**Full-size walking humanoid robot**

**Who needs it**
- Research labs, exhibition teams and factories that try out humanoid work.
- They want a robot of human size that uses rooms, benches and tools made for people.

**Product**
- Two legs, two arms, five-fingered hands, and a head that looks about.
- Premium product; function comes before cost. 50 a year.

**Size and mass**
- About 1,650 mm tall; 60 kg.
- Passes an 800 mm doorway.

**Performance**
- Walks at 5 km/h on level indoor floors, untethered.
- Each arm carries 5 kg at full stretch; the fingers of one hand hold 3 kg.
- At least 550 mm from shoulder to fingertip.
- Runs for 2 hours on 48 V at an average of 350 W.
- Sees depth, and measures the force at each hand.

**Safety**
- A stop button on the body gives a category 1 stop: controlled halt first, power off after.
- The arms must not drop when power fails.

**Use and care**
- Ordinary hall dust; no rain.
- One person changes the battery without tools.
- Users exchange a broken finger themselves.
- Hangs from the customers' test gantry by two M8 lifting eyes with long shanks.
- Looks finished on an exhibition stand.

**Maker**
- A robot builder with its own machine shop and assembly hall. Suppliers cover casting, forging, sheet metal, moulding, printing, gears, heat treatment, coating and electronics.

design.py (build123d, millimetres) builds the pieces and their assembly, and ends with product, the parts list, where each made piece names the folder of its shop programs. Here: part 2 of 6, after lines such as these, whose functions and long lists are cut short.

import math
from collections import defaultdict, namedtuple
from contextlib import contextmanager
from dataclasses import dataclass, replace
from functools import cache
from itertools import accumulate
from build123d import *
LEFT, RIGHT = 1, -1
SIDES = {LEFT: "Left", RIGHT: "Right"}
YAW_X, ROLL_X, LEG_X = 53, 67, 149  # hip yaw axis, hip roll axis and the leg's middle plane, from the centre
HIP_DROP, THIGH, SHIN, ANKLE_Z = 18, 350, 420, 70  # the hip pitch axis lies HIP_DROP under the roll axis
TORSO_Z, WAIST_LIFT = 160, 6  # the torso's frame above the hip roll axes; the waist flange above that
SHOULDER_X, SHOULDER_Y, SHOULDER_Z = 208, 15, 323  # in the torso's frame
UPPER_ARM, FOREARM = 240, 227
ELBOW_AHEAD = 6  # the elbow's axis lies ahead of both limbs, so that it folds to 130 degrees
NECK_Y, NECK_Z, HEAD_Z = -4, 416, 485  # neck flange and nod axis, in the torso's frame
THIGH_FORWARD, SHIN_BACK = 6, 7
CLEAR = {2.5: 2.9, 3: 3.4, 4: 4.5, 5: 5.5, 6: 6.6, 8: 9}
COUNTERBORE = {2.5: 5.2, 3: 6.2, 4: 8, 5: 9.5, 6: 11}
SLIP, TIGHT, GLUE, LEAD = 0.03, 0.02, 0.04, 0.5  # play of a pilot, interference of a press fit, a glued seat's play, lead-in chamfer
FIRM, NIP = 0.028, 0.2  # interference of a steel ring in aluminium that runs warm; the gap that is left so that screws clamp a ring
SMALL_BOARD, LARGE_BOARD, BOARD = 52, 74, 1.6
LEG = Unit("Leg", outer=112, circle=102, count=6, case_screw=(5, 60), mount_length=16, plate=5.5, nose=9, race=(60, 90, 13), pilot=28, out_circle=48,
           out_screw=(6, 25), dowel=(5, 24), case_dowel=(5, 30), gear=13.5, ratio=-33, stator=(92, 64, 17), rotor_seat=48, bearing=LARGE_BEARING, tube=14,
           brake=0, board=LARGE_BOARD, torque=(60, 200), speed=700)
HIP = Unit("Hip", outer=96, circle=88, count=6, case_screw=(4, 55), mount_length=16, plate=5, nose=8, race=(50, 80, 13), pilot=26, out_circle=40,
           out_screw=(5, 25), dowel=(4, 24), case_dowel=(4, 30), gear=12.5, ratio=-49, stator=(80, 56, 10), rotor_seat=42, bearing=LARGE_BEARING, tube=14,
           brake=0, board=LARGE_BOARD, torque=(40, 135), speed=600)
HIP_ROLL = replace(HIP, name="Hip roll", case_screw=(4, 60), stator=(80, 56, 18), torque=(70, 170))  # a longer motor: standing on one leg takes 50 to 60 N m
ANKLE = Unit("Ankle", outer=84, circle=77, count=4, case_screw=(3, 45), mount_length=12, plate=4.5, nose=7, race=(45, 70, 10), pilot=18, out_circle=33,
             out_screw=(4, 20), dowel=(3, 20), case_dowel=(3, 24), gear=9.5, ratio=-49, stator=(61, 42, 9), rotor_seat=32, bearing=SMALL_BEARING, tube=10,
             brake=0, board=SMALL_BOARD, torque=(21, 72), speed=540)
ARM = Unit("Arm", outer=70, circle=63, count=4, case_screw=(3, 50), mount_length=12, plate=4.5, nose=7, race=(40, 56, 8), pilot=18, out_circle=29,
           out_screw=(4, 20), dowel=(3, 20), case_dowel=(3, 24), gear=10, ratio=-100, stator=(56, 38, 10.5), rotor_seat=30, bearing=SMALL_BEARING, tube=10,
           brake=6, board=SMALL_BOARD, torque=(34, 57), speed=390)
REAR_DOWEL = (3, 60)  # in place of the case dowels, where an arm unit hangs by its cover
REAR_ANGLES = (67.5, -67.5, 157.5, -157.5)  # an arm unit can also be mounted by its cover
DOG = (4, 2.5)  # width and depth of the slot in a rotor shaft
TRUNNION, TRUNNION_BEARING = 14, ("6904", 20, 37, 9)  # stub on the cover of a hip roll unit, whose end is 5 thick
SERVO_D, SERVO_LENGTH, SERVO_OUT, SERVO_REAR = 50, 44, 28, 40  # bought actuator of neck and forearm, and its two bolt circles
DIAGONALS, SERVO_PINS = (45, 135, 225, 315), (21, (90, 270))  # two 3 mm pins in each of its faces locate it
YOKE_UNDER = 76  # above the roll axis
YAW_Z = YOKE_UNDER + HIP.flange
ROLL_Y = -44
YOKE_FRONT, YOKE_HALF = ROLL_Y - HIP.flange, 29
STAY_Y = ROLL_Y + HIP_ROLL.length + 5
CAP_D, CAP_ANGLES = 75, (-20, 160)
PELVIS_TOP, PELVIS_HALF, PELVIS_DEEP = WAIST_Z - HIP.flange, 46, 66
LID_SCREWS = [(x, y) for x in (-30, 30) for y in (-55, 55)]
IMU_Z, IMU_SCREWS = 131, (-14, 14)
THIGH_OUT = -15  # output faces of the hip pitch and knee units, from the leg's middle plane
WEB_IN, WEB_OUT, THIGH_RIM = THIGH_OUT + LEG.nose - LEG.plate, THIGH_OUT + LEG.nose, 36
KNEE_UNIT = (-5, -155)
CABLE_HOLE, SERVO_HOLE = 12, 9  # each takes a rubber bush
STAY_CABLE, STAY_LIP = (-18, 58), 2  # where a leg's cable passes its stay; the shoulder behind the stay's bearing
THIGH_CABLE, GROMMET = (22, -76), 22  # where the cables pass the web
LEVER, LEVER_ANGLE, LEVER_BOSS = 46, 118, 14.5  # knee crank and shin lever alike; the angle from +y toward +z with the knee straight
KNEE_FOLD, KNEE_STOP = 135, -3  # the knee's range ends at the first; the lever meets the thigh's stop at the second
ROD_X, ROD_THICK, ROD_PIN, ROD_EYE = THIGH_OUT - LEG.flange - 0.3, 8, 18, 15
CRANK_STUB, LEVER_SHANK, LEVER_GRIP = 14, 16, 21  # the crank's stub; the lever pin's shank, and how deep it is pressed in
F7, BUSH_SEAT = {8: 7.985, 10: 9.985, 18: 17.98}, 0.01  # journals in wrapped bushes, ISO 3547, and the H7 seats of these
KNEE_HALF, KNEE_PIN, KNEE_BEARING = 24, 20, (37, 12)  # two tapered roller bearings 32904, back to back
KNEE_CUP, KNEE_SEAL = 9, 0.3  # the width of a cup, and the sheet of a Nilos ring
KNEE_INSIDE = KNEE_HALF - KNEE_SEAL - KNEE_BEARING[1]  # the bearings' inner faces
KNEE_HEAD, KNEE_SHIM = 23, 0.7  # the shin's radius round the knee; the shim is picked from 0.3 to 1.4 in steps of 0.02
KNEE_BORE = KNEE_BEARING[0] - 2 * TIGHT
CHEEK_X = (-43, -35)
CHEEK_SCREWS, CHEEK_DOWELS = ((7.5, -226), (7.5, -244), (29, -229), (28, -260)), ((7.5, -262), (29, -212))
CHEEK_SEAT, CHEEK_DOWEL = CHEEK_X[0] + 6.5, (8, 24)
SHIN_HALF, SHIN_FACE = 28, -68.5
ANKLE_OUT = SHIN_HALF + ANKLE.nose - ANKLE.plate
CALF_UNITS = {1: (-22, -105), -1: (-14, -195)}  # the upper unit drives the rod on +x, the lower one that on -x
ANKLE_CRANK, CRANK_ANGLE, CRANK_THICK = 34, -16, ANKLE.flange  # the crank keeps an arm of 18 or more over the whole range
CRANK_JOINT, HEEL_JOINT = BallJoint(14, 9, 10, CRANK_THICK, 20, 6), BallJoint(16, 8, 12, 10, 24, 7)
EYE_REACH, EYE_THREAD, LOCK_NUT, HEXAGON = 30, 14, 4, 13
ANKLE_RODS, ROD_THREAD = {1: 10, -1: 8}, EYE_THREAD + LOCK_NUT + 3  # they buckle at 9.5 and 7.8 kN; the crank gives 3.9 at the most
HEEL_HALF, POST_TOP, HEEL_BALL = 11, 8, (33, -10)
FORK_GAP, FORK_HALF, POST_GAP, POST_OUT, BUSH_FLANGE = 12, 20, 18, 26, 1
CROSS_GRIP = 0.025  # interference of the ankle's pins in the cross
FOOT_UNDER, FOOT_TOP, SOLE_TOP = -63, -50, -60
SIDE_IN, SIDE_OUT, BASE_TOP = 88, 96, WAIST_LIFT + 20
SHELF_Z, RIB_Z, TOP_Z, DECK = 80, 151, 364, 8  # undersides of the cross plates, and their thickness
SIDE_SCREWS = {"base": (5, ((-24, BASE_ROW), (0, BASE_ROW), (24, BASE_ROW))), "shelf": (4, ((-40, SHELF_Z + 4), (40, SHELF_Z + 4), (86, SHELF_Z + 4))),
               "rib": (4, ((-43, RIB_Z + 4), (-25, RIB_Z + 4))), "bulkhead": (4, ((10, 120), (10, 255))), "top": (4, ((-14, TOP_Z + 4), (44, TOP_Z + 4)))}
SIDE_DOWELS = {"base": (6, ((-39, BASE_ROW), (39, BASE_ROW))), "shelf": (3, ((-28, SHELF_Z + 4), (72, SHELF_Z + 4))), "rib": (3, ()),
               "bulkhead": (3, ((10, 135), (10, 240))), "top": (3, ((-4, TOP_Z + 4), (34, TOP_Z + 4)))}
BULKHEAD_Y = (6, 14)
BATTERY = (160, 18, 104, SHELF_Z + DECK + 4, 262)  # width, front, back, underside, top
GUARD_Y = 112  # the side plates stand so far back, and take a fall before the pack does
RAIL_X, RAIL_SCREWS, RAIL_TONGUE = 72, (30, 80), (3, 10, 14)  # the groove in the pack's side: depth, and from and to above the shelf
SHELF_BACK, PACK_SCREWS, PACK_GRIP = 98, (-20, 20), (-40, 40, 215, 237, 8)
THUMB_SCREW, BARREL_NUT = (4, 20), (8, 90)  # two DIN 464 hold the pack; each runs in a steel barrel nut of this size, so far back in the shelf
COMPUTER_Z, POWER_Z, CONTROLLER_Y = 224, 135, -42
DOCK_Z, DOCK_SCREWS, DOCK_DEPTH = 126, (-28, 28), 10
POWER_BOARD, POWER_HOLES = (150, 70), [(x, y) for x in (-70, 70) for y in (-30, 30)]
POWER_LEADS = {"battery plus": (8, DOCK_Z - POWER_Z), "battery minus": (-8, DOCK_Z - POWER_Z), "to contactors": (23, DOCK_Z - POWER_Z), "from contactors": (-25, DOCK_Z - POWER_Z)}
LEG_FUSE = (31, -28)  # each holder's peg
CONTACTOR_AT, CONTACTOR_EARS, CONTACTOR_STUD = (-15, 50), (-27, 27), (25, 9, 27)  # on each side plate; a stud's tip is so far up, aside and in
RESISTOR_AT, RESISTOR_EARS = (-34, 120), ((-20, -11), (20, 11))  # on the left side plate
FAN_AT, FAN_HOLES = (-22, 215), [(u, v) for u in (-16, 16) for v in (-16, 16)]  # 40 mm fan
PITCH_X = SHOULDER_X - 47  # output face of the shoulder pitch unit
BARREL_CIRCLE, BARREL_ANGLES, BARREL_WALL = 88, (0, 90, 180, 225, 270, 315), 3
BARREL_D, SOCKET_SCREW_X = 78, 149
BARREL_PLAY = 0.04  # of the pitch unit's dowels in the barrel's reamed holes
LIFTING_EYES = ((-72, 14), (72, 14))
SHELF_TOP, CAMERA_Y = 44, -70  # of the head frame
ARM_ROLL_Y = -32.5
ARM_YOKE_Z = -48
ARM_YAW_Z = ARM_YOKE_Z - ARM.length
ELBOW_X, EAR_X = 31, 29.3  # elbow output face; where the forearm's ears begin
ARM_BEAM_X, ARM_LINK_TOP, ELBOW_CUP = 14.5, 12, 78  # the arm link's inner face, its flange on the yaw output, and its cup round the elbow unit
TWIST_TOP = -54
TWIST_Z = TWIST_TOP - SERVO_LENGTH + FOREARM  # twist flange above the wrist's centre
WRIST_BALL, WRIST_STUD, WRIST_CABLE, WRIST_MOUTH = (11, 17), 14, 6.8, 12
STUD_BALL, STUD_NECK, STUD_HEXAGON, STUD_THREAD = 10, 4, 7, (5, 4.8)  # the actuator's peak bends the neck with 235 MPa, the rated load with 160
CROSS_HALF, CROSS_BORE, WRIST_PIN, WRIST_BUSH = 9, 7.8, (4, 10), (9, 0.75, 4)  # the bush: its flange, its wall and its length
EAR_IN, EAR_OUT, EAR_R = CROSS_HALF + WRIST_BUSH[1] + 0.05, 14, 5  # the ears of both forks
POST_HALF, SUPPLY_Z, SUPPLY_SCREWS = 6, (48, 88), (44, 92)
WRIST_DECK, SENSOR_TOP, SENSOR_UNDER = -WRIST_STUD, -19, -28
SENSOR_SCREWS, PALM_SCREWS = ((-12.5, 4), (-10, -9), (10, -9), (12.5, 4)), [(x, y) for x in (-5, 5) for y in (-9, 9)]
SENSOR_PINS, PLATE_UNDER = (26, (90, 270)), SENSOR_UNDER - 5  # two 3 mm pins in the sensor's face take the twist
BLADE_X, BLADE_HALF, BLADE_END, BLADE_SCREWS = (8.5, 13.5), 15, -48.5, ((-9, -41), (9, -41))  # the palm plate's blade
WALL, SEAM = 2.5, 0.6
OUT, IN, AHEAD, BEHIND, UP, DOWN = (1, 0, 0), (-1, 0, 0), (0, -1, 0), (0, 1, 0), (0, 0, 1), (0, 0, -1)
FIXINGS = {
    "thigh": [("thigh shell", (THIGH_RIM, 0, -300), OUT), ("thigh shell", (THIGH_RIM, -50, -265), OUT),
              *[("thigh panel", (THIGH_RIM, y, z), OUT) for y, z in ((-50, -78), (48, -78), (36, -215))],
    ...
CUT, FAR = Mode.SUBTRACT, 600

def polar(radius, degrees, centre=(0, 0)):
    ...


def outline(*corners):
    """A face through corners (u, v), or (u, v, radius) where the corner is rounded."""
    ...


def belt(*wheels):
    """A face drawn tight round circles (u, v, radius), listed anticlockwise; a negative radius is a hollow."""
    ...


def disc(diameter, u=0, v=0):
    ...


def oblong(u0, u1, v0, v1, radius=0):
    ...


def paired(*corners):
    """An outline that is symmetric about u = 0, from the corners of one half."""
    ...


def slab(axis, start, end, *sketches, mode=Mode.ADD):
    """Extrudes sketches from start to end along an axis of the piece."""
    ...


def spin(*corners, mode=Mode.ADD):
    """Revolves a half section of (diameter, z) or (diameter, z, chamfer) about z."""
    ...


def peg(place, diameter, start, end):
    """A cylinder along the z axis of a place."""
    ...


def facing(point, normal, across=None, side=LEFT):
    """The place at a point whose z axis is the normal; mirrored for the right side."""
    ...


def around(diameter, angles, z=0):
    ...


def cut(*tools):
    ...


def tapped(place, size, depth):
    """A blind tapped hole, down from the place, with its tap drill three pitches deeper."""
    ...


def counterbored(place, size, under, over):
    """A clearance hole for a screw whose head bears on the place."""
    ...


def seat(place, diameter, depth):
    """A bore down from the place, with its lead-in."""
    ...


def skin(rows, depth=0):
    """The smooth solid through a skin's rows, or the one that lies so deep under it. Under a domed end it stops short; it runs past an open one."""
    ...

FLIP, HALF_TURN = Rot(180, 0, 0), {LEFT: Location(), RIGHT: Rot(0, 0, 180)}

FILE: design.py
def make_reducer_input(u):
    """A sleeve with two opposed eccentrics and their roller cages, or the wave generator. It stops on the front rotor bearing; its dogs are chamfered."""
    (hub, seal, _), half, tip = u.input_seal, (DOG[0] - SLIP) / 2, 0.2 - u.shaft_nose - DOG[1]
    front, back = -u.race_back - 0.5, 2.3 - u.gear_back
    with BuildPart() as gear:
        spin((u.shaft_end, -u.shaft_nose), (hub, -u.shaft_nose, 0.4), (hub, -u.head_bearing), (u.shaft_end, -u.head_bearing, 0.3))
        if u is ARM:
            slab("z", back, front, disc(seal - 0.6) - disc(hub))
        else:
            throw = math.floor(3.5 * (u.rollers + 2) / (1 - u.ratio)) / 10
            for way, start, end in ((1, (front + back) / 2, front), (-1, back, (front + back) / 2)):
                slab("z", start, end, disc(seal - 0.6 - 2 * throw, way * throw) - disc(hub))
        dog = paired((half, -u.shaft_nose), (half, tip + LEAD), (half - LEAD, tip))
        for way in (1, -1):
            slab("x", *sorted((way * (u.tube + 1.5) / 2, way * (u.shaft_end + 1) / 2)), dog)
    return gear.part


def make_stator(u):
    outside, bore, _ = u.stator
    front, back = -u.iron_front, -u.iron_back
    with BuildPart() as stator:
        spin((bore + 1, front + u.turns, LEAD), (outside - 5, front + u.turns, 1), (outside - 5, front), (outside, front), (outside, back), (outside - 5, back),
             (outside - 5, back - u.turns, 1), (bore + 1, back - u.turns, LEAD), (bore + 1, back), (bore, back), (bore, front), (bore + 1, front))
    return stator.part


def make_rotor(u):
    """Its magnets pass the stator's iron by 0.5 at each end; the rib in its bore stops on the shaft's drum."""
    outside, rib, front, back = u.stator[1] - 1, u.rotor_seat - 5, 0.5 - u.iron_front, -0.5 - u.iron_back
    with BuildPart() as rotor:
        spin((u.rotor_seat, front, 0.3), (outside, front, 0.3), (outside, back, 0.3), (u.rotor_seat, back), (u.rotor_seat, -u.drum_back - 1), (rib, -u.drum_back - 1),
             (rib, -u.drum_back), (u.rotor_seat, -u.drum_back))
    return rotor.part


def make_brake_body(u):
    well, bore = u.track + 8 - GLUE, u.shaft_end + 7
    with BuildPart() as body:
        spin((bore, 0), (well, 0, 0.3), (well, u.brake), (bore, u.brake), (bore, 5.1), (well - 5, 5.1), (well - 5, 3.9), (bore, 3.9))
    return body.part


def make_brake_disc(u):
    hub, rim = u.shaft_end + 5, u.track + 2
    with BuildPart() as rotor:
        spin((u.shaft_end, 0.5), (hub, 0.5), (hub, 4), (rim, 4), (rim, 5), (hub, 5), (hub, u.brake + 0.5), (u.shaft_end, u.brake + 0.5))
    return rotor.part


def make_motor_encoder_ring(u):
    with BuildPart() as ring:
        spin((u.spigot + GLUE, 0), (u.track, 0), (u.track, 3), (u.track - 6, 3), (u.track - 6, 1.5), (u.spigot + GLUE, 1.5))
    return ring.part


def make_output_encoder_ring(u):
    """Its lip stops on the end of the encoder tube."""
    with BuildPart() as ring:
        spin((u.tube + GLUE, 0, 0.2), (u.output_track, 0), (u.output_track, 1), (u.tube + 1.5, 1), (u.tube + 1.5, 1.5), (u.tube - 2, 1.5), (u.tube - 2, 1), (u.tube + GLUE, 1))
    return ring.part


def mounting(u, place):
    """What a link's wall needs to carry a unit whose output face is at the place: an H7 bore, the screw holes and two dowel holes."""
    face = place * Pos(0, 0, -u.nose)
    return [seat(face * FLIP, u.race_outer, u.plate + 1), *[peg(face * hole, CLEAR[u.case_screw[0]], 0, u.plate + 1) for hole in around(u.circle, u.mount_angles)],
            *[peg(face * hole, u.case_dowel[0] + TIGHT, 0, u.plate + 1) for hole in around(u.circle, u.dowel_angles)]]


def flange(u, place, reach=0, sunk=True):
    """What a link needs to be bolted to a unit's output: an H7 pilot bore, a dowel hole and screw holes, counterbored if the heads are sunk."""
    top = u.flange + reach
    holes = [solid for hole in around(u.out_circle, u.case_angles, u.out_seat)
             for solid in (counterbored(place * hole, u.out_screw[0], u.out_seat, top - u.out_seat) if sunk else [peg(place * hole, CLEAR[u.out_screw[0]], -top, top)])]
    return [seat(place * FLIP, u.pilot, top), peg(place * Pos(u.out_circle / 2, 0), u.dowel[0] + TIGHT, 0, top), *holes]


def servo_holes(place, circle, thick):
    return [peg(place, SERVO_HOLE, 0, thick), *[peg(place * hole, CLEAR[3], 0, thick) for hole in around(circle, DIAGONALS)],
            *[peg(place * hole, 3 + TIGHT, 0, thick) for hole in around(*SERVO_PINS)]]


def shell_threads(*links):
    return [solid for link in links for _, point, way in FIXINGS[link] for solid in tapped(facing(point, way), 2.5, 6)]


# ---------------------------------------------------------------- where the units sit: (point, way of the output, way of the dowel or notch), on the left

YAW_SEAT = ((YAW_X, 0, YAW_Z), DOWN, (*polar(1, 160), 0))  # pelvis; turned half round for the right
YAW_FLANGE = ((YAW_X - ROLL_X, 0, YAW_Z), DOWN, BEHIND)  # hip
ROLL_SEAT = ((0, ROLL_Y, 0), AHEAD, DOWN)  # hip
PITCH_FLANGE = ((LEG_X + THIGH_OUT - ROLL_X, 0, -HIP_DROP), IN, BEHIND)  # hip
PITCH_SEAT = ((THIGH_OUT, 0, 0), IN, DOWN)  # thigh
KNEE_SEAT = ((THIGH_OUT, *KNEE_UNIT), IN, UP)  # thigh
CALF_SEAT = {way: ((way * ANKLE_OUT, *CALF_UNITS[way]), (way, 0, 0), (0, 0, -way)) for way in (1, -1)}  # shin
WAIST_SEAT = ((0, 0, WAIST_LIFT), DOWN, AHEAD)  # torso
SHOULDER_SEAT = ((PITCH_X, SHOULDER_Y, SHOULDER_Z), OUT, DOWN)  # torso
SHOULDER_FLANGE = ((PITCH_X - SHOULDER_X, 0, 0), OUT, BEHIND)  # shoulder
ARM_ROLL_SEAT = ((0, ARM_ROLL_Y, 0), AHEAD, IN)  # shoulder
ARM_ROLL_FLANGE = ((0, ARM_ROLL_Y, 0), AHEAD, UP)  # arm root
ARM_YAW_SEAT = ((0, 0, ARM_YAW_Z), DOWN, BEHIND)  # arm root and upper arm
ELBOW_SEAT = ((ELBOW_X, -ELBOW_AHEAD, -UPPER_ARM), OUT, UP)  # upper arm
ELBOW_FLANGE = ((ELBOW_X, 0, 0), OUT, UP)  # forearm
NOD_FLANGE = ((SERVO_LENGTH / 2, 0, 0), OUT, UP)  # head

# ---------------------------------------------------------------- pelvis and hips


def make_pelvis():
    """A tray for the two hip yaw units; the walls before and behind them carry the lid. Its lower edge is stepped back for the spread thighs."""
    under, floor, rim = YAW_Z + HIP.nose - HIP.plate, YAW_Z + HIP.nose, YAW_Z + 27
    with BuildPart() as pelvis:
        for rise, radius in ((0, 51), (1.5, 52.5), (3, 54)):
            slab("z", under + rise, rim, belt((YAW_X, 0, radius), (-YAW_X, 0, radius)))
        slab("z", rim, PELVIS_TOP, oblong(-PELVIS_HALF, PELVIS_HALF, -PELVIS_DEEP, PELVIS_DEEP, 4))
        slab("z", rim, PELVIS_TOP, oblong(-60, 60, -30, 30), mode=CUT)
        slab("z", floor, PELVIS_TOP, disc(HIP.outer + 0.6, YAW_X), disc(HIP.outer + 0.6, -YAW_X), oblong(-20, 20, -24, 24), mode=CUT)
        pockets = [outline((way * 38, 152, 2.5), (way * 16, 152, 2.5), (way * 38, 114, 2.5)) for way in (1, -1)]
        slab("y", -PELVIS_DEEP, 5 - PELVIS_DEEP, *pockets, paired((12, 152, 2.5), (12, 138, 2.5)), oblong(-13, 13, 123, 133, 4.9), mode=CUT)
        cut(*[mounting(HIP, HALF_TURN[side] * facing(*YAW_SEAT)) for side in SIDES], peg(facing((0, 24, IMU_Z + 18), BEHIND), 7, 0, 50))
        cut(*[tapped(Pos(x, y, PELVIS_TOP), 5, 14) for x, y in LID_SCREWS])
        cut(*[tapped(facing((x, PELVIS_DEEP, IMU_Z), BEHIND), 3, 7) for x in IMU_SCREWS])
    return pelvis.part


def make_pelvis_lid():
    with BuildPart() as lid:
        slab("z", WAIST_LIFT - HIP.flange, WAIST_LIFT, oblong(-PELVIS_HALF, PELVIS_HALF, -PELVIS_DEEP, PELVIS_DEEP, 4))
        cut(flange(HIP, facing(*WAIST_SEAT)), *[counterbored(Pos(x, y, WAIST_LIFT - 5), 5, 4, 5) for x, y in LID_SCREWS])
    return lid.part


YOKE_X = YAW_X - ROLL_X
STAY_SCREWS = [(YOKE_X + x, YOKE_UNDER + HIP.flange / 2) for x in (-24.5, -17, 17, 24.5)]


def roll_lug():
    return Rot(0, 0, -125) * oblong(30, 53, -7, 7, 2)


def yoke_outline(radius):
    inner, outer = YOKE_X - YOKE_HALF, YOKE_X + YOKE_HALF
    return belt((0, 0, radius), (outer, YOKE_UNDER, 0), (outer, YAW_Z, 0), (inner, YAW_Z, 0), (inner + 4, -radius / 2, 4))


@cache
def make_left_hip_yoke():
    """Hangs on the yaw output; its ribbed front plate takes the roll output, and its lug stops an inward roll just past the range."""
    inner, outer = YOKE_X - YOKE_HALF, YOKE_X + YOKE_HALF
    with BuildPart() as yoke:
        slab("y", YOKE_FRONT, ROLL_Y, yoke_outline(38.5))
        slab("y", YOKE_FRONT, ROLL_Y, roll_lug())
        slab("z", YOKE_UNDER, YAW_Z, oblong(inner, outer, ROLL_Y, STAY_Y))
        slab("y", YOKE_FRONT, YOKE_FRONT + 4, outline((inner + 8, 79, 2.5), (outer - 8, 79, 2.5), (2, 42, 2.5), (-18, 39, 2.5)),
             outline((inner + 3, 80, 2.2), (inner + 3, 18, 2.2), (-23, 35, 2.2)), outline((outer - 2, 78, 2.2), (7, 41, 2.2), (24, 33, 2.2)), mode=CUT)
        cut(flange(HIP, facing(*YAW_FLANGE)), flange(HIP, facing(*ROLL_SEAT)))
        cut(*[tapped(facing((x, STAY_Y, z), BEHIND), 4, 8) for x, z in STAY_SCREWS])
        cut([peg(facing((x, YOKE_FRONT, z), AHEAD), 2.5, -HIP.flange, 0) for x, z in cap_screws()])
    return yoke.part


def make_right_hip_yoke():
    return mirror(make_left_hip_yoke(), Plane.YZ)


def cap_screws():
    return [polar(33, angle) for angle in CAP_ANGLES]


def make_hip_cap():
    """Hides the roll output's screws; the tab lies on the yoke's lug. The same piece is turned over for the right."""
    with BuildPart() as cap:
        slab("y", -2, 2, disc(CAP_D), roll_lug())
        slab("y", -2, 2, Rot(0, 0, -125) * oblong(33, 42, -3, 3, 2.2), mode=CUT)
        cut([peg(facing((x, 0, z), AHEAD), CLEAR[2.5], -2, 2) for x, z in cap_screws()])
    return cap.part


def make_hip_pad():
    """The raised pad with its window on the inner side of a roll unit."""
    with BuildPart() as pad:
        slab("x", 40, HIP_ROLL.outer / 2 + 2, oblong(-17, 17, -12, 12, 4))
        slab("x", 40, HIP_ROLL.outer, oblong(-8, 8, -5, 5, 2), mode=CUT)
        slab("z", -12, 12, disc(HIP_ROLL.outer + 2 * BOND), mode=CUT)
    return pad.part


@cache
def make_left_hip_stay():
    """Carries the rear end of the roll unit; its lip and the trunnion's collar shut the bearing in. The leg's cable passes through it."""
    _, _, outside, width = TRUNNION_BEARING
    with BuildPart() as stay:
        slab("y", STAY_Y, STAY_Y + width, yoke_outline(24))
        slab("y", STAY_Y + width, STAY_Y + width + STAY_LIP, disc(46))
        axis = facing((0, STAY_Y, 0), AHEAD)
        cut(seat(axis, outside - FIRM, width), peg(axis, outside - 4, -width - STAY_LIP, 0))
        cut([peg(facing((x, STAY_Y, z), BEHIND), CLEAR[4], 0, width) for x, z in STAY_SCREWS])
        slab("y", STAY_Y, STAY_Y + width, disc(CABLE_HOLE, *STAY_CABLE), outline((YOKE_X - 20, 47, 6), (YOKE_X - 20, 15, 6), (10, 29, 6), (8, 47, 6)), mode=CUT)
    return stay.part


def make_right_hip_stay():
    return mirror(make_left_hip_stay(), Plane.YZ)


@cache
def make_left_hip_saddle():
    """Holds the roll unit by its front, wraps its outer half, and is bolted to the hip pitch output."""
    front, face, pad = ROLL_Y + HIP.nose - HIP.plate, ROLL_Y + HIP.nose, PITCH_FLANGE[0][0]
    profile = belt((0, 0, 54), (pad, -HIP_DROP - 38, 0), (pad, -HIP_DROP + 38, 0))
    with BuildPart() as saddle:
        slab("y", front, face, profile)
        slab("y", face, 38, profile & oblong(14, pad, -60, 60))
        slab("y", face, 38, disc(HIP.outer + 1), mode=CUT)
        corners = (oblong(26, 40, -60, 60) - disc(76, 0, -HIP_DROP)).face()
        slab("x", 0, pad, corners.fillet_2d(6.5, [v for v in corners.vertices() if abs(v.Y) < 59]), mode=CUT)
        slab("y", front - 6, front, *[Rot(0, 0, angle) * oblong(48, 53, -8, 8, 2) for angle in (-45, -85)])
        cut(mounting(HIP, facing(*ROLL_SEAT)), flange(LEG, facing(*PITCH_FLANGE), 43))
    return saddle.part


def make_right_hip_saddle():
    return mirror(make_left_hip_saddle(), Plane.YZ)


# ---------------------------------------------------------------- legs


def knee_stop(ear):
    """A lug that hangs from the ear's root; its sloping face takes the back of the shin's lever."""
    lever = LEVER_ANGLE + KNEE_STOP
    normal = lever - math.degrees(math.acos((KNEE_HEAD - LEVER_BOSS) / LEVER))
    touch = polar(LEVER_BOSS, normal, polar(LEVER, lever, (0, -THIGH)))
    top, tip = polar(10, normal + 90, touch), polar(10, normal - 90, touch)
    return outline((-34, ear + 1), (-34, ear), (top[0], ear, 6.5), (*top, 3), (*tip, 1), (8, tip[1], 3), (17, ear, 6.5), (30, ear), (30, ear + 1))


@cache
def make_left_thigh_frame():
    """Two drums for the pitch and knee units, and the outer ear of the knee."""
    ear = -THIGH + 78
    with BuildPart() as frame:
        slab("x", WEB_IN, THIGH_RIM, belt((0, 0, 61), (*KNEE_UNIT, 63), (-58, ear + 8, 6), (-30, ear - 8, -8), (0, -THIGH, 19), (34, -292, -14), (40, -252, 8),
                                          (*KNEE_UNIT, 63), (58, -70, 0)))
        slab("x", WEB_IN, KNEE_HALF + 1, oblong(-80, 80, -THIGH - 30, ear) - knee_stop(ear), mode=CUT)
        slab("x", WEB_OUT, THIGH_RIM, disc(LEG.outer + 1), disc(LEG.outer + 1, *KNEE_UNIT), oblong(-41, 39, -125, -30), oblong(-53, 50, -72, -12, 7),
             oblong(-56, 49, -140, -84, 7), outline((-52, -216, 7), (-52, -252, 7), (-4, -264, 7), (-4, -216, 7)), mode=CUT)
        slab("x", WEB_IN, 3, *[Rot(0, 0, angle) * oblong(58.5, 70, -2.5, 2.5, 2.4) for angle in (101, 137, 173)], mode=CUT)
        cut(mounting(LEG, facing(*PITCH_SEAT)), mounting(LEG, facing(*KNEE_SEAT)), peg(facing((WEB_IN, *THIGH_CABLE), OUT), GROMMET, 0, 6))
        slab("x", KNEE_HALF, KNEE_HALF + 1, disc(KNEE_PIN + 5, 0, -THIGH))
        pivot = facing((KNEE_HALF, 0, -THIGH), IN)
        cut(seat(pivot, KNEE_PIN, 8), peg(pivot, CLEAR[6], -12, 0))
        cut(*[tapped(facing((WEB_IN, y, z), IN), 6, 17) for y, z in CHEEK_SCREWS])
        cut([peg(facing((WEB_IN, y, z), IN), CHEEK_DOWEL[0] - TIGHT, -CHEEK_DOWEL[1] / 2, 0) for y, z in CHEEK_DOWELS])
        cut(shell_threads("thigh"))
    return frame.part


def make_right_thigh_frame():
    return mirror(make_left_thigh_frame(), Plane.YZ)


@cache
def make_left_knee_cheek():
    """The inner ear of the knee; its long foot stands on the thigh's web, behind the rod."""
    low, rear, high, front = ((*spot, 7.5) for spot in (CHEEK_DOWELS[0], CHEEK_SCREWS[3], CHEEK_DOWELS[1], CHEEK_SCREWS[0]))
    with BuildPart() as cheek:
        slab("x", *CHEEK_X, belt((0, -THIGH, 19), (34, -292, -14), rear, high, front, (-9, -280, 10)))
        slab("x", CHEEK_X[1], WEB_IN, belt(low, rear, high, front))
        pivot = facing((CHEEK_X[0], 0, -THIGH), IN)
        cut(seat(pivot, KNEE_PIN + 8.2, 3), peg(pivot, KNEE_PIN + 3, -8, 0))
        cut(*[counterbored(facing((CHEEK_SEAT, y, z), IN), 6, 30, 7) for y, z in CHEEK_SCREWS])
        cut([peg(facing((WEB_IN, y, z), IN), CHEEK_DOWEL[0] + TIGHT, 0, CHEEK_DOWEL[1] / 2 + 2) for y, z in CHEEK_DOWELS])
    return cheek.part


def make_right_knee_cheek():
    return mirror(make_left_knee_cheek(), Plane.YZ)


def knee_pin_section():
    head, shoulder, end = 0, -KNEE_HALF - CHEEK_X[0], KNEE_HALF + 7.4 - CHEEK_X[0]
    return [(0, head), (KNEE_PIN + 8, head, LEAD), (KNEE_PIN + 8, head - 2.8), (KNEE_PIN + 3 - SLIP, head - 2.8), (KNEE_PIN + 3 - SLIP, -shoulder, 0.3),
            (KNEE_PIN - 0.01, -shoulder), (KNEE_PIN - 0.01, -end, 1), (0, -end)]


def make_knee_pin():
    """Its screw draws both bearings, their seals and their sleeve against the thigh's ear; its head floats in the cheek."""
    with BuildPart() as pin:
        spin(*knee_pin_section())
        cut(tapped(Pos(0, 0, knee_pin_section()[-1][1]) * FLIP, 6, 14))
    return pin.part


def crank_plate(u, throw, boss):
    """Lies on the unit's output; its pin stands opposite the dowel."""
    slab("z", 0, u.flange, belt((0, 0, u.out_circle / 2 + COUNTERBORE[u.out_screw[0]] / 2 + 1.5), (-throw, 0, boss)))
    cut(flange(u, Location()))


STUB_TOP = LEG.flange + ROD_THICK + 1.7


def make_knee_crank():
    """The stub that carries the rod is one with the crank."""
    with BuildPart() as crank:
        crank_plate(LEG, LEVER, 13)
        slab("z", LEG.flange, STUB_TOP, disc(CRANK_STUB, -LEVER))
        cut(tapped(Pos(-LEVER, 0, STUB_TOP), 6, 12))
    return crank.part


def make_ankle_crank():
    with BuildPart() as crank:
        crank_plate(ANKLE, ANKLE_CRANK, 9)
        cut(peg(Pos(-ANKLE_CRANK, 0), 8, 0, CRANK_THICK))
    return crank.part


KNEE_ROD = math.hypot(KNEE_UNIT[0], THIGH + KNEE_UNIT[1])
ROD_BORE = ROD_PIN + 2 + BUSH_SEAT


def make_knee_rod():
    """It bows forward where the knee pin comes to lie in it, with the knee folded. The same piece is turned over for the right."""
    x, y = polar(LEVER, LEVER_ANGLE + KNEE_FOLD - math.degrees(math.atan2(THIGH + KNEE_UNIT[1], KNEE_UNIT[0])))
    x, y, bay = KNEE_ROD + x, -y, KNEE_PIN / 2 + 2.3
    with BuildPart() as rod:
        slab("z", 0, ROD_THICK, belt((0, 0, ROD_EYE), (30, -32, -20), (x - 45, 8, 20), (x, y, -bay), (KNEE_ROD, 0, ROD_EYE), (x, 0, 20), (x - 50, 53, -40), (30, 32, -20)))
        cut([peg(Pos(end, 0), ROD_BORE, 0, ROD_THICK) for end in (0, KNEE_ROD)])
    return rod.part


CRANK_PIN_TOP = ROD_THICK + 2.2


def crank_pin_section():
    bore, head = CRANK_STUB + GLUE, ROD_THICK + 0.6
    return [(bore, 0, LEAD), (F7[ROD_PIN], 0, LEAD), (F7[ROD_PIN], head), (ROD_PIN + 6, head), (ROD_PIN + 6, CRANK_PIN_TOP, 0.3), (bore, CRANK_PIN_TOP)]


def make_crank_pin():
    """A hardened sleeve on the crank's stub; a screw clamps it to the crank, and its head keeps the rod on."""
    with BuildPart() as pin:
        spin(*crank_pin_section())
    return pin.part


def lever_pin_section():
    """From the shoulder that lies on the shin."""
    head, shank = ROD_THICK + 0.1 - ROD_X - KNEE_HALF, LEVER_SHANK + TIGHT
    return [(0, head + 1.2), (ROD_PIN + 6, head + 1.2, 0.3), (ROD_PIN + 6, head), (F7[ROD_PIN], head), (F7[ROD_PIN], 0, 0.3), (shank, 0), (shank, -LEVER_GRIP, LEAD),
            (0, -LEVER_GRIP)]


def make_lever_pin():
    """A screw from the shin's other side draws it home."""
    with BuildPart() as pin:
        spin(*lever_pin_section())
        cut(tapped(Pos(0, 0, -LEVER_GRIP) * FLIP, 6, 14))
    return pin.part


SHIN_LEVER = polar(LEVER, LEVER_ANGLE)
SHIN_CABLE, LEVER_WEB = (-44, -50), KNEE_HALF - LEVER_GRIP - 0.5

def make_shin_frame():
    """Knee head with its lever, two wells for the ankle units from opposite sides, and a pocketed beam down to the ankle fork."""
    upper, lower, drum = *CALF_UNITS.values(), ANKLE.outer / 2 + 4.5
    with BuildPart() as frame:
        slab("x", -SHIN_HALF, SHIN_HALF, belt(
            (0, 0, KNEE_HEAD), (*SHIN_LEVER, LEVER_BOSS), (-52, 0, 8), (-60, -56, 0), (-53, -77, 12), (-77, -83, -12), (*upper, drum), (SHIN_FACE + 12, -166, 12),
            (0, -SHIN, 11.5), (40, -262, -28), (*lower, drum), (48.5, -60, -28)))
        for way in (1, -1):
            outside = way * SHIN_HALF
            slab("x", *sorted((way * KNEE_HALF, outside)), outline((-80, -74), (-57, -74, 7), (-42, -58), (60, -58), (60, 60), (-80, 60)), mode=CUT)
            slab("x", *sorted((way * FORK_HALF, outside)), oblong(-80, 60, -SHIN - 20, -242), mode=CUT)
            slab("x", *sorted((way * 4, outside)), outline((-43, -248, 6.5), (7, -248, 6.5), (5, -338, 6.5), (-23, -338, 6.5)),
                 outline((-20, -352, 6.5), (5, -352, 6.5), (5, -376, 6.5), (-14, -376, 6.5)), mode=CUT)
            slab("x", *sorted((way * 4, outside)), outline((-47, 2, 6.5), (-47, -38, 6.5), (-12, -50, 6.5), (-27, -12, 6.5), (-27, 18, 6.5)), mode=CUT)
            slab("x", *sorted((way * (ANKLE_OUT - ANKLE.nose), -outside)), disc(ANKLE.outer + 1, *CALF_UNITS[way]), mode=CUT)
            cut(mounting(ANKLE, facing(*CALF_SEAT[way])), seat(facing((way * KNEE_HALF, 0, 0), (way, 0, 0)), KNEE_BORE, KNEE_HALF))
            cut(seat(facing((way * KNEE_HALF, *SHIN_LEVER), (way, 0, 0)), LEVER_SHANK - TIGHT, KNEE_HALF - LEVER_WEB))
        slab("y", -20, 20, oblong(-FORK_GAP, FORK_GAP, -SHIN - 30, -SHIN + 32, 6.5), mode=CUT)
        along = lambda y, z: facing((0, y, z), OUT)
        cut([peg(along(y, z), d, -30, 30) for y, z, d in ((*SHIN_LEVER, CLEAR[6]), (0, -SHIN, 12 + BUSH_SEAT), (*SHIN_CABLE, CABLE_HOLE))])
        cut(shell_threads("shin"), peg(facing((0, KNEE_HEAD, 0), AHEAD), 3 - TIGHT, 0, 8))
    return frame.part


SPACER_HOLE = 3.1


def knee_spacer_section():
    outside, half = KNEE_BORE - GLUE, KNEE_INSIDE
    return [(KNEE_BEARING[0] - 4, half), (outside, half, LEAD), (outside, -half, LEAD), (KNEE_BEARING[0] - 4, -half)]


def make_knee_spacer():
    """Pinned and bonded in the shin's through bore, it is the shoulder of both knee bearings."""
    with BuildPart() as spacer:
        spin(*knee_spacer_section())
        cut(peg(facing((0, 0, 0), BEHIND), SPACER_HOLE, 0, KNEE_HEAD))
    return spacer.part


def knee_sleeve_section():
    half = KNEE_INSIDE
    return [(KNEE_PIN + 0.1, half, LEAD), (KNEE_PIN + 5, half), (KNEE_PIN + 5, KNEE_SHIM - half), (KNEE_PIN + 0.1, KNEE_SHIM - half, LEAD)]


def make_knee_sleeve():
    """Lies between the inner rings, with the shim that sets the bearings' preload."""
    with BuildPart() as sleeve:
        spin(*knee_sleeve_section())
    return sleeve.part


def make_knee_seal():
    """A Nilos ring, clamped on the cone; its rim runs on the cup's face, and keeps the grease in and the dirt out. Its outer face is z = 0."""
    rim, cup = KNEE_BEARING[0] - 1, KNEE_CUP - KNEE_BEARING[1] - KNEE_SEAL
    with BuildPart() as seal:
        spin((KNEE_PIN + 0.05, 0), (rim - 1.5, 0), (rim, -1), (rim, cup), (rim - 2 * KNEE_SEAL, cup), (rim - 2 * KNEE_SEAL, -1.1), (rim - 1.8, -KNEE_SEAL),
             (KNEE_PIN + 0.05, -KNEE_SEAL))
    return seal.part


def make_ankle_cross():
    """Runs between the flanges of the four bushes."""
    across, along = FORK_GAP - BUSH_FLANGE - 0.1, POST_GAP - BUSH_FLANGE - 0.1
    with BuildPart() as cross:
        slab("z", -9, 9, oblong(-across, across, -along, along, 3))
        cut(peg(facing((0, 0, 0), OUT), F7[10] - CROSS_GRIP, -20, 20), peg(facing((0, 0, 0), BEHIND), F7[8] - CROSS_GRIP, -20, 20))
    return cross.part


PITCH_PIN, ROLL_PIN = (10, 2 * FORK_HALF), (8, POST_OUT - 5)


def ankle_pin_section(size, length):
    return [(0, length), (F7[size], length, LEAD), (F7[size], 0, LEAD), (0, 0)]


def make_ankle_pin(size, length):
    """The pitch pin is pressed flush with the fork; the two roll pins stop on it."""
    with BuildPart() as pin:
        spin(*ankle_pin_section(size, length))
    return pin.part


FOOT_OUTLINE = ((27, 50, 10), (29, -62, 20), (38, -80, 20), (38, -128, 30), (18, -158, 12))


def make_foot_plate():
    with BuildPart() as foot:
        slab("z", FOOT_UNDER, FOOT_TOP, paired(*FOOT_OUTLINE))
        slab("z", FOOT_UNDER + 4, FOOT_TOP, *[oblong(*sorted((way * HEEL_HALF, way * 24)), -56, 38, 6.4) for way in (1, -1)], oblong(-26, 26, -138, -76, 6.4), mode=CUT)
        slab("x", -HEEL_HALF, HEEL_HALF, outline((-56, FOOT_TOP - 1), (-56, FOOT_TOP), (-50, FOOT_TOP, 8), (-POST_OUT, -27, 8), (-POST_OUT, POST_TOP), (-POST_GAP, POST_TOP), (-POST_GAP, -27, 6.5), (POST_GAP, -27, 6.5),
                                                 (POST_GAP, POST_TOP), (POST_OUT, POST_TOP), (POST_OUT, HEEL_BALL[1] + 8, 3.5),
                                                 (HEEL_BALL[0] + 8, HEEL_BALL[1] + 8, 7), (HEEL_BALL[0] + 8, FOOT_TOP - 1)))
        heel_top = HEEL_BALL[1] + 8
        slab("y", -POST_OUT - 4, POST_OUT + 4, oblong(-14, 14, heel_top, 14) - belt((0, 0, 8.5), (-HEEL_HALF, heel_top, 0), (0, -20, 0), (HEEL_HALF, heel_top, 0)), mode=CUT)
        cut(peg(facing((0, 0, 0), BEHIND), 10 + BUSH_SEAT, -30, 2 * POST_OUT), peg(facing((0, *HEEL_BALL), OUT), 8, -HEEL_HALF, HEEL_HALF), shell_threads("foot"))
    return foot.part


def ankle_link(way):
    """The centres of an ankle rod's balls, on the crank and on the heel, in the shin's frame."""
    heel = Pos(0, 0, -SHIN) * Rot(-SHIN_BACK, 0, 0) * Pos(way * (HEEL_HALF + HEEL_JOINT.reach), *HEEL_BALL)
    return Vector(way * (ANKLE_OUT + CRANK_THICK + CRANK_JOINT.reach), *polar(ANKLE_CRANK, CRANK_ANGLE, CALF_UNITS[way])), heel.position


def ankle_rod_length(way):
    top, bottom = ankle_link(way)
    return round((top - bottom).length - 2 * (EYE_REACH - EYE_THREAD + 1))


def make_ankle_rod(way):
    """Threaded M8 at both ends."""
    length = ankle_rod_length(way)
    with BuildPart() as rod:
        spin((0, 0), (8, 0, LEAD), (8, length, LEAD), (0, length))
        slab("z", ROD_THREAD, length - ROD_THREAD, disc(ANKLE_RODS[way]))
    return rod.part


# ---------------------------------------------------------------- torso and head


def side_threads(plate):
    """The tapped and the reamed holes in both edges of a cross plate."""
    (screw, screws), (dowel, dowels) = SIDE_SCREWS[plate], SIDE_DOWELS[plate]
    edges = lambda spots: [facing((way * SIDE_IN, y, z), (way, 0, 0)) for way in (1, -1) for y, z in spots]
    return [solid for place in edges(screws) for solid in tapped(place, screw, 10)] + [peg(place, dowel - TIGHT, -DECK, 0) for place in edges(dowels)]


def make_torso_base():
    floor = WAIST_LIFT + HIP.nose
    with BuildPart() as base:
        slab("z", floor - HIP.plate, BASE_TOP, paired((40, -68, 20), (SIDE_IN, -48, 3), (SIDE_IN, 48, 3), (40, 68, 20)))
        slab("z", floor, BASE_TOP, paired((38, -63, 14), (73, -47, 7), (73, 47, 7), (38, 63, 14)), mode=CUT)
        cut(mounting(HIP, facing(*WAIST_SEAT)), [peg(Pos(x, y), 10, 0, BASE_TOP) for x, y in LID_SCREWS], side_threads("base"))
    return base.part


def barrel_screws():
    return [polar(BARREL_CIRCLE / 2, angle, (SHOULDER_Y, SHOULDER_Z)) for angle in BARREL_ANGLES]


def make_torso_side():
    """The same plate on both sides: all its holes go through. Its rear half guards the pack."""
    along, under = lambda y, z: facing((0, y, z), OUT), WAIST_LIFT + HIP.nose - HIP.plate
    with BuildPart() as plate:
        slab("x", -4, 4, outline((-50, under, 6), (50, under, 6), (50, 50, 20), (SHELF_BACK, 74, 8), (SHELF_BACK, 135, 20), (GUARD_Y, 175, 20), (GUARD_Y, 268, 10),
                                 (66, 285, 10), (66, 350, 20), (50, 375, 8), (-20, 375, 8), (-50, 330, 20)))
        slab("x", -4, 4, disc(ARM.outer + 1, SHOULDER_Y, SHOULDER_Z), disc(38, *FAN_AT), oblong(48, 82, 98, 164, 7), oblong(22, 82, 178, 254, 7), oblong(20, 40, 32, 64, 7),
             oblong(-40, -6, 244, 280, 7), mode=CUT)
        cut([peg(along(y, z), CLEAR[size], -4, 4) for size, spots in SIDE_SCREWS.values() for y, z in spots])
        cut([peg(along(y, z), size + TIGHT, -4, 4) for size, spots in SIDE_DOWELS.values() for y, z in spots])
        cut([peg(along(y, z), 4, -4, 4) for y, z in barrel_screws()], [peg(along(FAN_AT[0] + u, FAN_AT[1] + v), 3, -4, 4) for u, v in FAN_HOLES])
        cut([peg(along(CONTACTOR_AT[0] + v, CONTACTOR_AT[1]), 4, -4, 4) for v in CONTACTOR_EARS], [peg(along(RESISTOR_AT[0] + v, RESISTOR_AT[1] + u), 3, -4, 4) for u, v in RESISTOR_EARS])
        cut([peg(along(y, z), 2.5, -4, 4) for _, (_, y, z), _ in FIXINGS["side"]])
    return plate.part


CONTROLLER_SCREWS = [(x, CONTROLLER_Y - 24 + y) for x in (-56, 56) for y in (-20, 20)]


def pack_screws(y):
    return [facing((x, y, SHELF_Z + DECK / 2), BEHIND) for x in PACK_SCREWS]


def make_battery_shelf():
    with BuildPart() as shelf:
        slab("z", SHELF_Z, SHELF_Z + DECK, paired((SIDE_IN, SHELF_BACK, 3), (SIDE_IN, -50, 3), (66, -98, 8)))
        slab("z", SHELF_Z, SHELF_Z + DECK, oblong(-60, 60, 24, 82, 7), oblong(-66, 66, -40, 8, 7), oblong(-46, 46, -88, -46, 7), mode=CUT)
        cut([peg(Pos(way * RAIL_X, y), 3, 0, 100) for way in (1, -1) for y in RAIL_SCREWS], [peg(Pos(x, y), 3, 0, 100) for x, y in CONTROLLER_SCREWS])
        cut(side_threads("shelf"), [peg(place, CLEAR[THUMB_SCREW[0]], -18, 0) for place in pack_screws(SHELF_BACK)])
        cut([peg(Pos(x, BARREL_NUT[1], SHELF_Z), BARREL_NUT[0] + GLUE, 0, DECK) for x in PACK_SCREWS])
    return shelf.part


def make_battery_rail():
    """The pack slides on its foot; its tongue runs in the pack's groove and holds it down."""
    flank, (depth, under, top) = BATTERY[0] / 2 - RAIL_X + 0.3, RAIL_TONGUE
    with BuildPart() as rail:
        slab("y", -36, 36, outline((-8, 0), (14, 0), (14, top - 0.3), (flank - depth, top - 0.3), (flank - depth, under + 0.3), (flank, under + 0.3), (flank, 4), (-8, 4)))
        cut(*[counterbored(Pos(0, y - sum(RAIL_SCREWS) / 2, 1.8), 3, 2, 3) for y in RAIL_SCREWS])
    return rail.part


def make_chest_rib():
    with BuildPart() as rib:
        slab("z", RIB_Z, RIB_Z + DECK, paired((SIDE_IN, -18, 3), (SIDE_IN, -92, 20), (58, -120, 10)))
        slab("z", RIB_Z, RIB_Z + DECK, paired((74, 0), (74, -86, 14), (52, -109, 8)), mode=CUT)
        cut(side_threads("rib"), shell_threads("rib"))
    return rib.part


COMPUTER_SCREWS = [(x, COMPUTER_Z + z) for x in (-61, 61) for z in (-40, 40)]


def make_bulkhead():
    """Carries the computer and the power board in front, and the battery's socket."""
    along = lambda x, z: facing((x, BULKHEAD_Y[0], z), BEHIND)
    with BuildPart() as plate:
        slab("y", *BULKHEAD_Y, oblong(-SIDE_IN, SIDE_IN, SHELF_Z + DECK + 2, 274, 3))
        slab("y", *BULKHEAD_Y, oblong(-50, 50, 174, 262, 7), oblong(-20, 20, DOCK_Z - 11, DOCK_Z + 11, 7), mode=CUT)
        cut([peg(along(x, z), 4, 0, 8) for x, z in COMPUTER_SCREWS], [peg(along(x, POWER_Z + z), 3, 0, 8) for x, z in POWER_HOLES])
        cut([peg(along(x, DOCK_Z), 3, 0, 8) for x in DOCK_SCREWS], side_threads("bulkhead"))
    return plate.part


def make_torso_top():
    """Carries the neck; the two M8 holes take the gantry's long-shanked lifting eyes."""
    with BuildPart() as top:
        slab("z", TOP_Z, TOP_Z + DECK, paired((SIDE_IN, 50, 3), (SIDE_IN, -20, 3), (28, -32, 12)))
        cut(servo_holes(Pos(0, NECK_Y, TOP_Z), SERVO_REAR, DECK), [peg(Pos(x, y), 8, TOP_Z, TOP_Z + DECK) for x, y in LIFTING_EYES], side_threads("top"))
        cut([peg(facing(point, way), 2.5, -DECK, 0) for _, point, way in FIXINGS["top"]])
    return top.part


def make_power_board():
    with BuildPart() as board:
        slab("z", 0, BOARD, oblong(-POWER_BOARD[0] / 2, POWER_BOARD[0] / 2, -POWER_BOARD[1] / 2, POWER_BOARD[1] / 2))
        cut([peg(Pos(x, y), 3.2, 0, BOARD) for x, y in POWER_HOLES], [peg(Pos(side * LEG_FUSE[0], LEG_FUSE[1]), 2.4, 0, BOARD) for side in SIDES])
        cut([peg(Pos(x, y), 4.4, 0, BOARD) for x, y in POWER_LEADS.values()])
    return board.part


def shoulder_barrel_section():
    """In the pitch unit's frame."""
    back, front = SIDE_OUT - PITCH_X, BARREL_WALL - ARM.nose
    return [(ARM.race_outer, front), (BARREL_D, front, 1.5), (BARREL_D, back + 5), (97, back + 5, LEAD), (97, back, LEAD), (ARM.outer + 1, back, LEAD),
            (ARM.outer + 1, -ARM.nose), (ARM.race_outer, -ARM.nose, LEAD)]


def barrel_holes():
    return around(BARREL_CIRCLE, [angle + 90 for angle in BARREL_ANGLES], SIDE_OUT - PITCH_X + 5)


def socket_holes():
    """The socket is screwed to the upper and the rear one."""
    return [Rot(0, 0, angle) * facing((BARREL_D / 2, 0, SOCKET_SCREW_X - PITCH_X), OUT) for angle in range(0, 360, 90)]


def make_shoulder_barrel():
    with BuildPart() as barrel:
        spin(*shoulder_barrel_section())
        cut([peg(place, CLEAR[3], -ARM.nose, 0) for place in around(ARM.circle, ARM.mount_angles)], [peg(place, CLEAR[4], -5, 0) for place in barrel_holes()])
        cut([peg(place, 2.5, -4.5, 0.5) for place in socket_holes()], [peg(place, ARM.case_dowel[0] + BARREL_PLAY, -ARM.nose, 0) for place in around(ARM.circle, ARM.dowel_angles)])
    return barrel.part


NOD_Z = HEAD_Z - NECK_Z


def make_neck_bracket():
    back = -SERVO_LENGTH / 2
    with BuildPart() as bracket:
        slab("z", 0, 6, belt((0, 0, 21), (back - 6, 18, 0), (back - 6, -18, 0)))
        slab("x", back - 6, back, belt((0, NOD_Z, 24), (-18, 6, 0), (18, 6, 0)))
        cut(servo_holes(Pos(), SERVO_OUT, 6), servo_holes(facing((back, 0, NOD_Z), IN), SERVO_REAR, 6))
    return bracket.part


CAMERA_SCREWS = (-22.5, 22.5)


def make_head_frame():
    face = SERVO_LENGTH / 2
    with BuildPart() as frame:
        slab("z", SHELF_TOP - DECK, SHELF_TOP, oblong(-50, 50, CAMERA_Y - 6, 22, 8))
        slab("x", face, face + 6, belt((0, 0, 19), (19, SHELF_TOP - DECK, 0), (-19, SHELF_TOP - DECK, 0)))
        slab("z", SHELF_TOP - DECK, SHELF_TOP, oblong(-38, 14, -52, 2, 7), mode=CUT)
        cut(servo_holes(facing(*NOD_FLANGE), SERVO_OUT, 6), [peg(Pos(x, CAMERA_Y), CLEAR[3], SHELF_TOP - DECK, SHELF_TOP) for x in CAMERA_SCREWS])
        for _, point, way in FIXINGS["head"]:
            cut(peg(facing(point, way), 2.5, -DECK, 0) if way == UP else tapped(facing(point, way), 2.5, 6))
    return frame.part


# ---------------------------------------------------------------- arms


def make_shoulder_saddle():
    """Bolted to the pitch output, it holds the roll unit; the cable lies in its groove. The same piece is turned over for the right."""
    front, face, pad = ARM_ROLL_Y + ARM.nose - ARM.plate, ARM_ROLL_Y + ARM.nose, PITCH_X - SHOULDER_X
    profile = belt((0, 0, 36), (pad, 24, 0), (pad, -24, 0))
    with BuildPart() as saddle:
        slab("y", front, face, profile)
        slab("y", face, 24, profile & oblong(pad, -29, -40, 40))
        slab("y", face, 24, disc(ARM.outer + 1), mode=CUT)
        slab("x", pad + 5, -29, oblong(0, 30, -3, 3), mode=CUT)
        cut(mounting(ARM, facing(*ARM_ROLL_SEAT)), flange(ARM, facing(*SHOULDER_FLANGE), 11))
    return saddle.part


def rear_screws():
    return around(ARM.circle, REAR_ANGLES, -ARM.length - 3.8)


def make_arm_yoke():
    """On the roll output; the yaw unit hangs under it by its cover. It has the shell's holes for either side."""
    front, top = ARM_ROLL_Y - ARM.flange, ARM_YOKE_Z + 7
    with BuildPart() as yoke:
        slab("y", front, ARM_ROLL_Y, belt((0, 0, 29), (-20, top, 0), (20, top, 0)))
        slab("z", ARM_YOKE_Z, top, belt((0, 0, 36), (-24, ARM_ROLL_Y, -4), (-20, front, 0), (20, front, 0), (24, ARM_ROLL_Y, -4)) & oblong(-40, 40, -50, ARM.outer / 2))
        cut(flange(ARM, facing(*ARM_ROLL_FLANGE)), peg(Pos(), 14, ARM_YOKE_Z, top), shell_threads("arm yoke"))
        cut(*[tapped(facing(point, way, side=RIGHT), 2.5, 6) for _, point, way in FIXINGS["arm yoke"] if way == AHEAD])
        cut(*[counterbored(facing(*ARM_YAW_SEAT) * place * FLIP, 3, 3.8, 3.2) for place in rear_screws()])
        cut([peg(facing(*ARM_YAW_SEAT) * place, REAR_DOWEL[0] + TIGHT, -ARM.length - 7, -ARM.length) for place in around(ARM.circle, ARM.dowel_angles)])
    return yoke.part


def arm_link_outline():
    under = ARM_YAW_Z - ARM_LINK_TOP
    return belt((-ELBOW_AHEAD, -UPPER_ARM, ELBOW_CUP / 2), (54, -165, -40), (14, under, 0), (-16, under, 0), (-32, -189, -16))


@cache
def make_left_arm_link():
    """A beam from the yaw output down the outer side. It widens into a cup that holds the elbow unit, and whose rim takes the sideways bending."""
    face, outer, under = ELBOW_X - ARM.nose, ELBOW_X - ARM.nose + ARM.plate, ARM_YAW_Z - ARM_LINK_TOP
    with BuildPart() as link:
        slab("z", under, ARM_YAW_Z, belt((0, 0, 22.5), (outer, -16, 0), (outer, 14, 0)))
        slab("x", ARM_BEAM_X, outer, arm_link_outline())
        slab("x", ARM_BEAM_X, face, disc(ARM.outer + 0.6, -ELBOW_AHEAD, -UPPER_ARM), mode=CUT)
        cut(flange(ARM, facing(*ARM_YAW_SEAT), ARM_LINK_TOP - ARM.flange, sunk=False), mounting(ARM, facing(*ELBOW_SEAT)))
        cut([peg(facing(point, way), 2.5, ARM_BEAM_X - outer, 0) for _, point, way in FIXINGS["arm link"]])
    return link.part


def make_right_arm_link():
    return mirror(make_left_arm_link(), Plane.YZ)


@cache
def make_left_forearm_link():
    outer, top = ELBOW_X + ARM.flange, TWIST_TOP + 6
    with BuildPart() as link:
        slab("x", ELBOW_X, outer, belt((0, 0, 23), (-10, top, 0), (20, top, 0)))
        slab("z", TWIST_TOP, top, belt((0, ELBOW_AHEAD, 25), (ELBOW_X, -16, -6), (outer, -10, 0), (outer, 20, 0), (ELBOW_X, 26, -6)))
        cut(flange(ARM, facing(*ELBOW_FLANGE)), servo_holes(Pos(0, ELBOW_AHEAD, TWIST_TOP), SERVO_REAR, 6))
        cut([peg(facing(point, way), 2.5, -ARM.flange, 0) for _, point, way in FIXINGS["forearm link"]])
    return link.part


def make_right_forearm_link():
    return mirror(make_left_forearm_link(), Plane.YZ)


def wrist_bush_seat(way):
    return peg(facing((0, 0, 0), way), WRIST_PIN[0] + 2 * WRIST_BUSH[1] + BUSH_SEAT, -EAR_OUT, EAR_OUT)


def make_wrist_post():
    """Turns with the twist actuator; it anchors the two linear actuators and ends in the wrist's fork. A groove leads the hand's cable to its middle."""
    under, (x, y) = TWIST_Z - 6, WRIST_BALL
    with BuildPart() as post:
        slab("x", -EAR_OUT, EAR_OUT, belt((0, 0, EAR_R), (12, 12, -8), (12, 22, -8), (POST_HALF, 34, 0), (POST_HALF, under, 0), (-POST_HALF, under, 0), (-POST_HALF, 16, 0)))
        slab("y", -8, 8, *both(outline((EAR_OUT, 9), (9, 36, 8), (9, under), (20, under), (20, 9))), mode=CUT)
        slab("z", under, TWIST_Z, oblong(-x - 5, x + 5, -15, y + 5))
        slab("y", -8, 8, paired((EAR_IN, -12), (EAR_IN, 9, 3.5), (4.5, 16.5, 3.5)), mode=CUT)
        slab("y", -8, 1.8, oblong(-2.2, 2.2, 10, 36, 2), mode=CUT)
        cut([peg(place, CLEAR[3], under, TWIST_Z) for place in around(SERVO_OUT, DIAGONALS)])
        cut([peg(Pos(way * x, y), STUD_THREAD[0], under, TWIST_Z) for way in (1, -1)], wrist_bush_seat(OUT))
        slab("x", -9, 9, oblong(-3.5, 3.5, under - 22, under - 1, 3.4), mode=CUT)
        cut(peg(Pos(), WRIST_CABLE, under - 5, TWIST_Z), [peg(place, 3 + TIGHT, under, TWIST_Z) for place in around(*SERVO_PINS)])
        cut([peg(facing((0, 0, z), AHEAD), 3, -POST_HALF, POST_HALF) for z in SUPPLY_SCREWS])
    return post.part


def make_wrist_cross():
    """A ring with holes for four pins. The hand's cable passes through its flared bore, where both axes meet."""
    with BuildPart() as cross:
        slab("z", -4, 4, oblong(-CROSS_HALF, CROSS_HALF, -CROSS_HALF, CROSS_HALF, 4))
        spin((0, 4), (CROSS_BORE + 3, 4), (CROSS_BORE, 2.5), (CROSS_BORE, -2.5), (CROSS_BORE + 3, -4), (0, -4), mode=CUT)
        cut([peg(facing((0, 0, 0), way), WRIST_PIN[0] - TIGHT, -CROSS_HALF, CROSS_HALF) for way in (OUT, BEHIND)])
    return cross.part


def make_wrist_flange():
    x, y = WRIST_BALL
    with BuildPart() as plate:
        slab("z", SENSOR_TOP, WRIST_DECK, belt((x, y, 4.8), (-x, y, 4.8), *[(u, v, 4 if v > 0 else EAR_OUT + v) for u, v in SENSOR_SCREWS]))
        for way in (1, -1):
            slab("y", *sorted((way * EAR_IN, way * EAR_OUT)), belt((0, 0, EAR_R), (-EAR_R, WRIST_DECK, 0), (EAR_R, WRIST_DECK, 0)))
        cut(wrist_bush_seat(BEHIND), peg(Pos(0, 0), WRIST_MOUTH, SENSOR_TOP, WRIST_DECK))
        cut([peg(Pos(way * x, y), STUD_THREAD[0], SENSOR_TOP, WRIST_DECK) for way in (1, -1)])
        cut([peg(Pos(u, v), CLEAR[3], SENSOR_TOP, WRIST_DECK) for u, v in SENSOR_SCREWS])
    return plate.part


def palm_plate_outline():
    return belt((0, 0, 15.5), *[(BLADE_X[1] - 1, way * (BLADE_HALF - 1), 1) for way in (-1, 1)])


def blade_outline():
    return oblong(*BLADE_X, -BLADE_HALF, BLADE_HALF, 1)


def make_palm_plate():
    """Is screwed and pinned to the force sensor. Its blade stands in a slot of the palm, and spreads the hand's load over the nylon. It is turned round for the right."""
    with BuildPart() as plate:
        slab("z", PLATE_UNDER, SENSOR_UNDER, palm_plate_outline())
        slab("z", BLADE_END, PLATE_UNDER, blade_outline())
        cut(*[counterbored(Pos(x, y, PLATE_UNDER + 2) * FLIP, 3, 3, 2) for x, y in PALM_SCREWS], peg(Pos(), WRIST_CABLE, PLATE_UNDER, SENSOR_UNDER))
        cut([peg(place, 3 + TIGHT, PLATE_UNDER, SENSOR_UNDER) for place in around(*SENSOR_PINS)])
        cut([peg(facing((0, y, z), OUT), 4, *BLADE_X) for y, z in BLADE_SCREWS])
    return plate.part


# ---------------------------------------------------------------- shells: each is cut from its link's skin

GROOVE, BOND, RIM_PLAY = 0.8, 0.1, 0.3  # depth of a panel line; glue line under an inlay, and its play all round


@cache
def hollow(rows, wall=WALL):
    return skin(rows) - skin(rows, wall)


def grown(sketch, by=SEAM):
    return Face(sketch.outer_wire().offset_2d(by, kind=Kind.INTERSECTION))
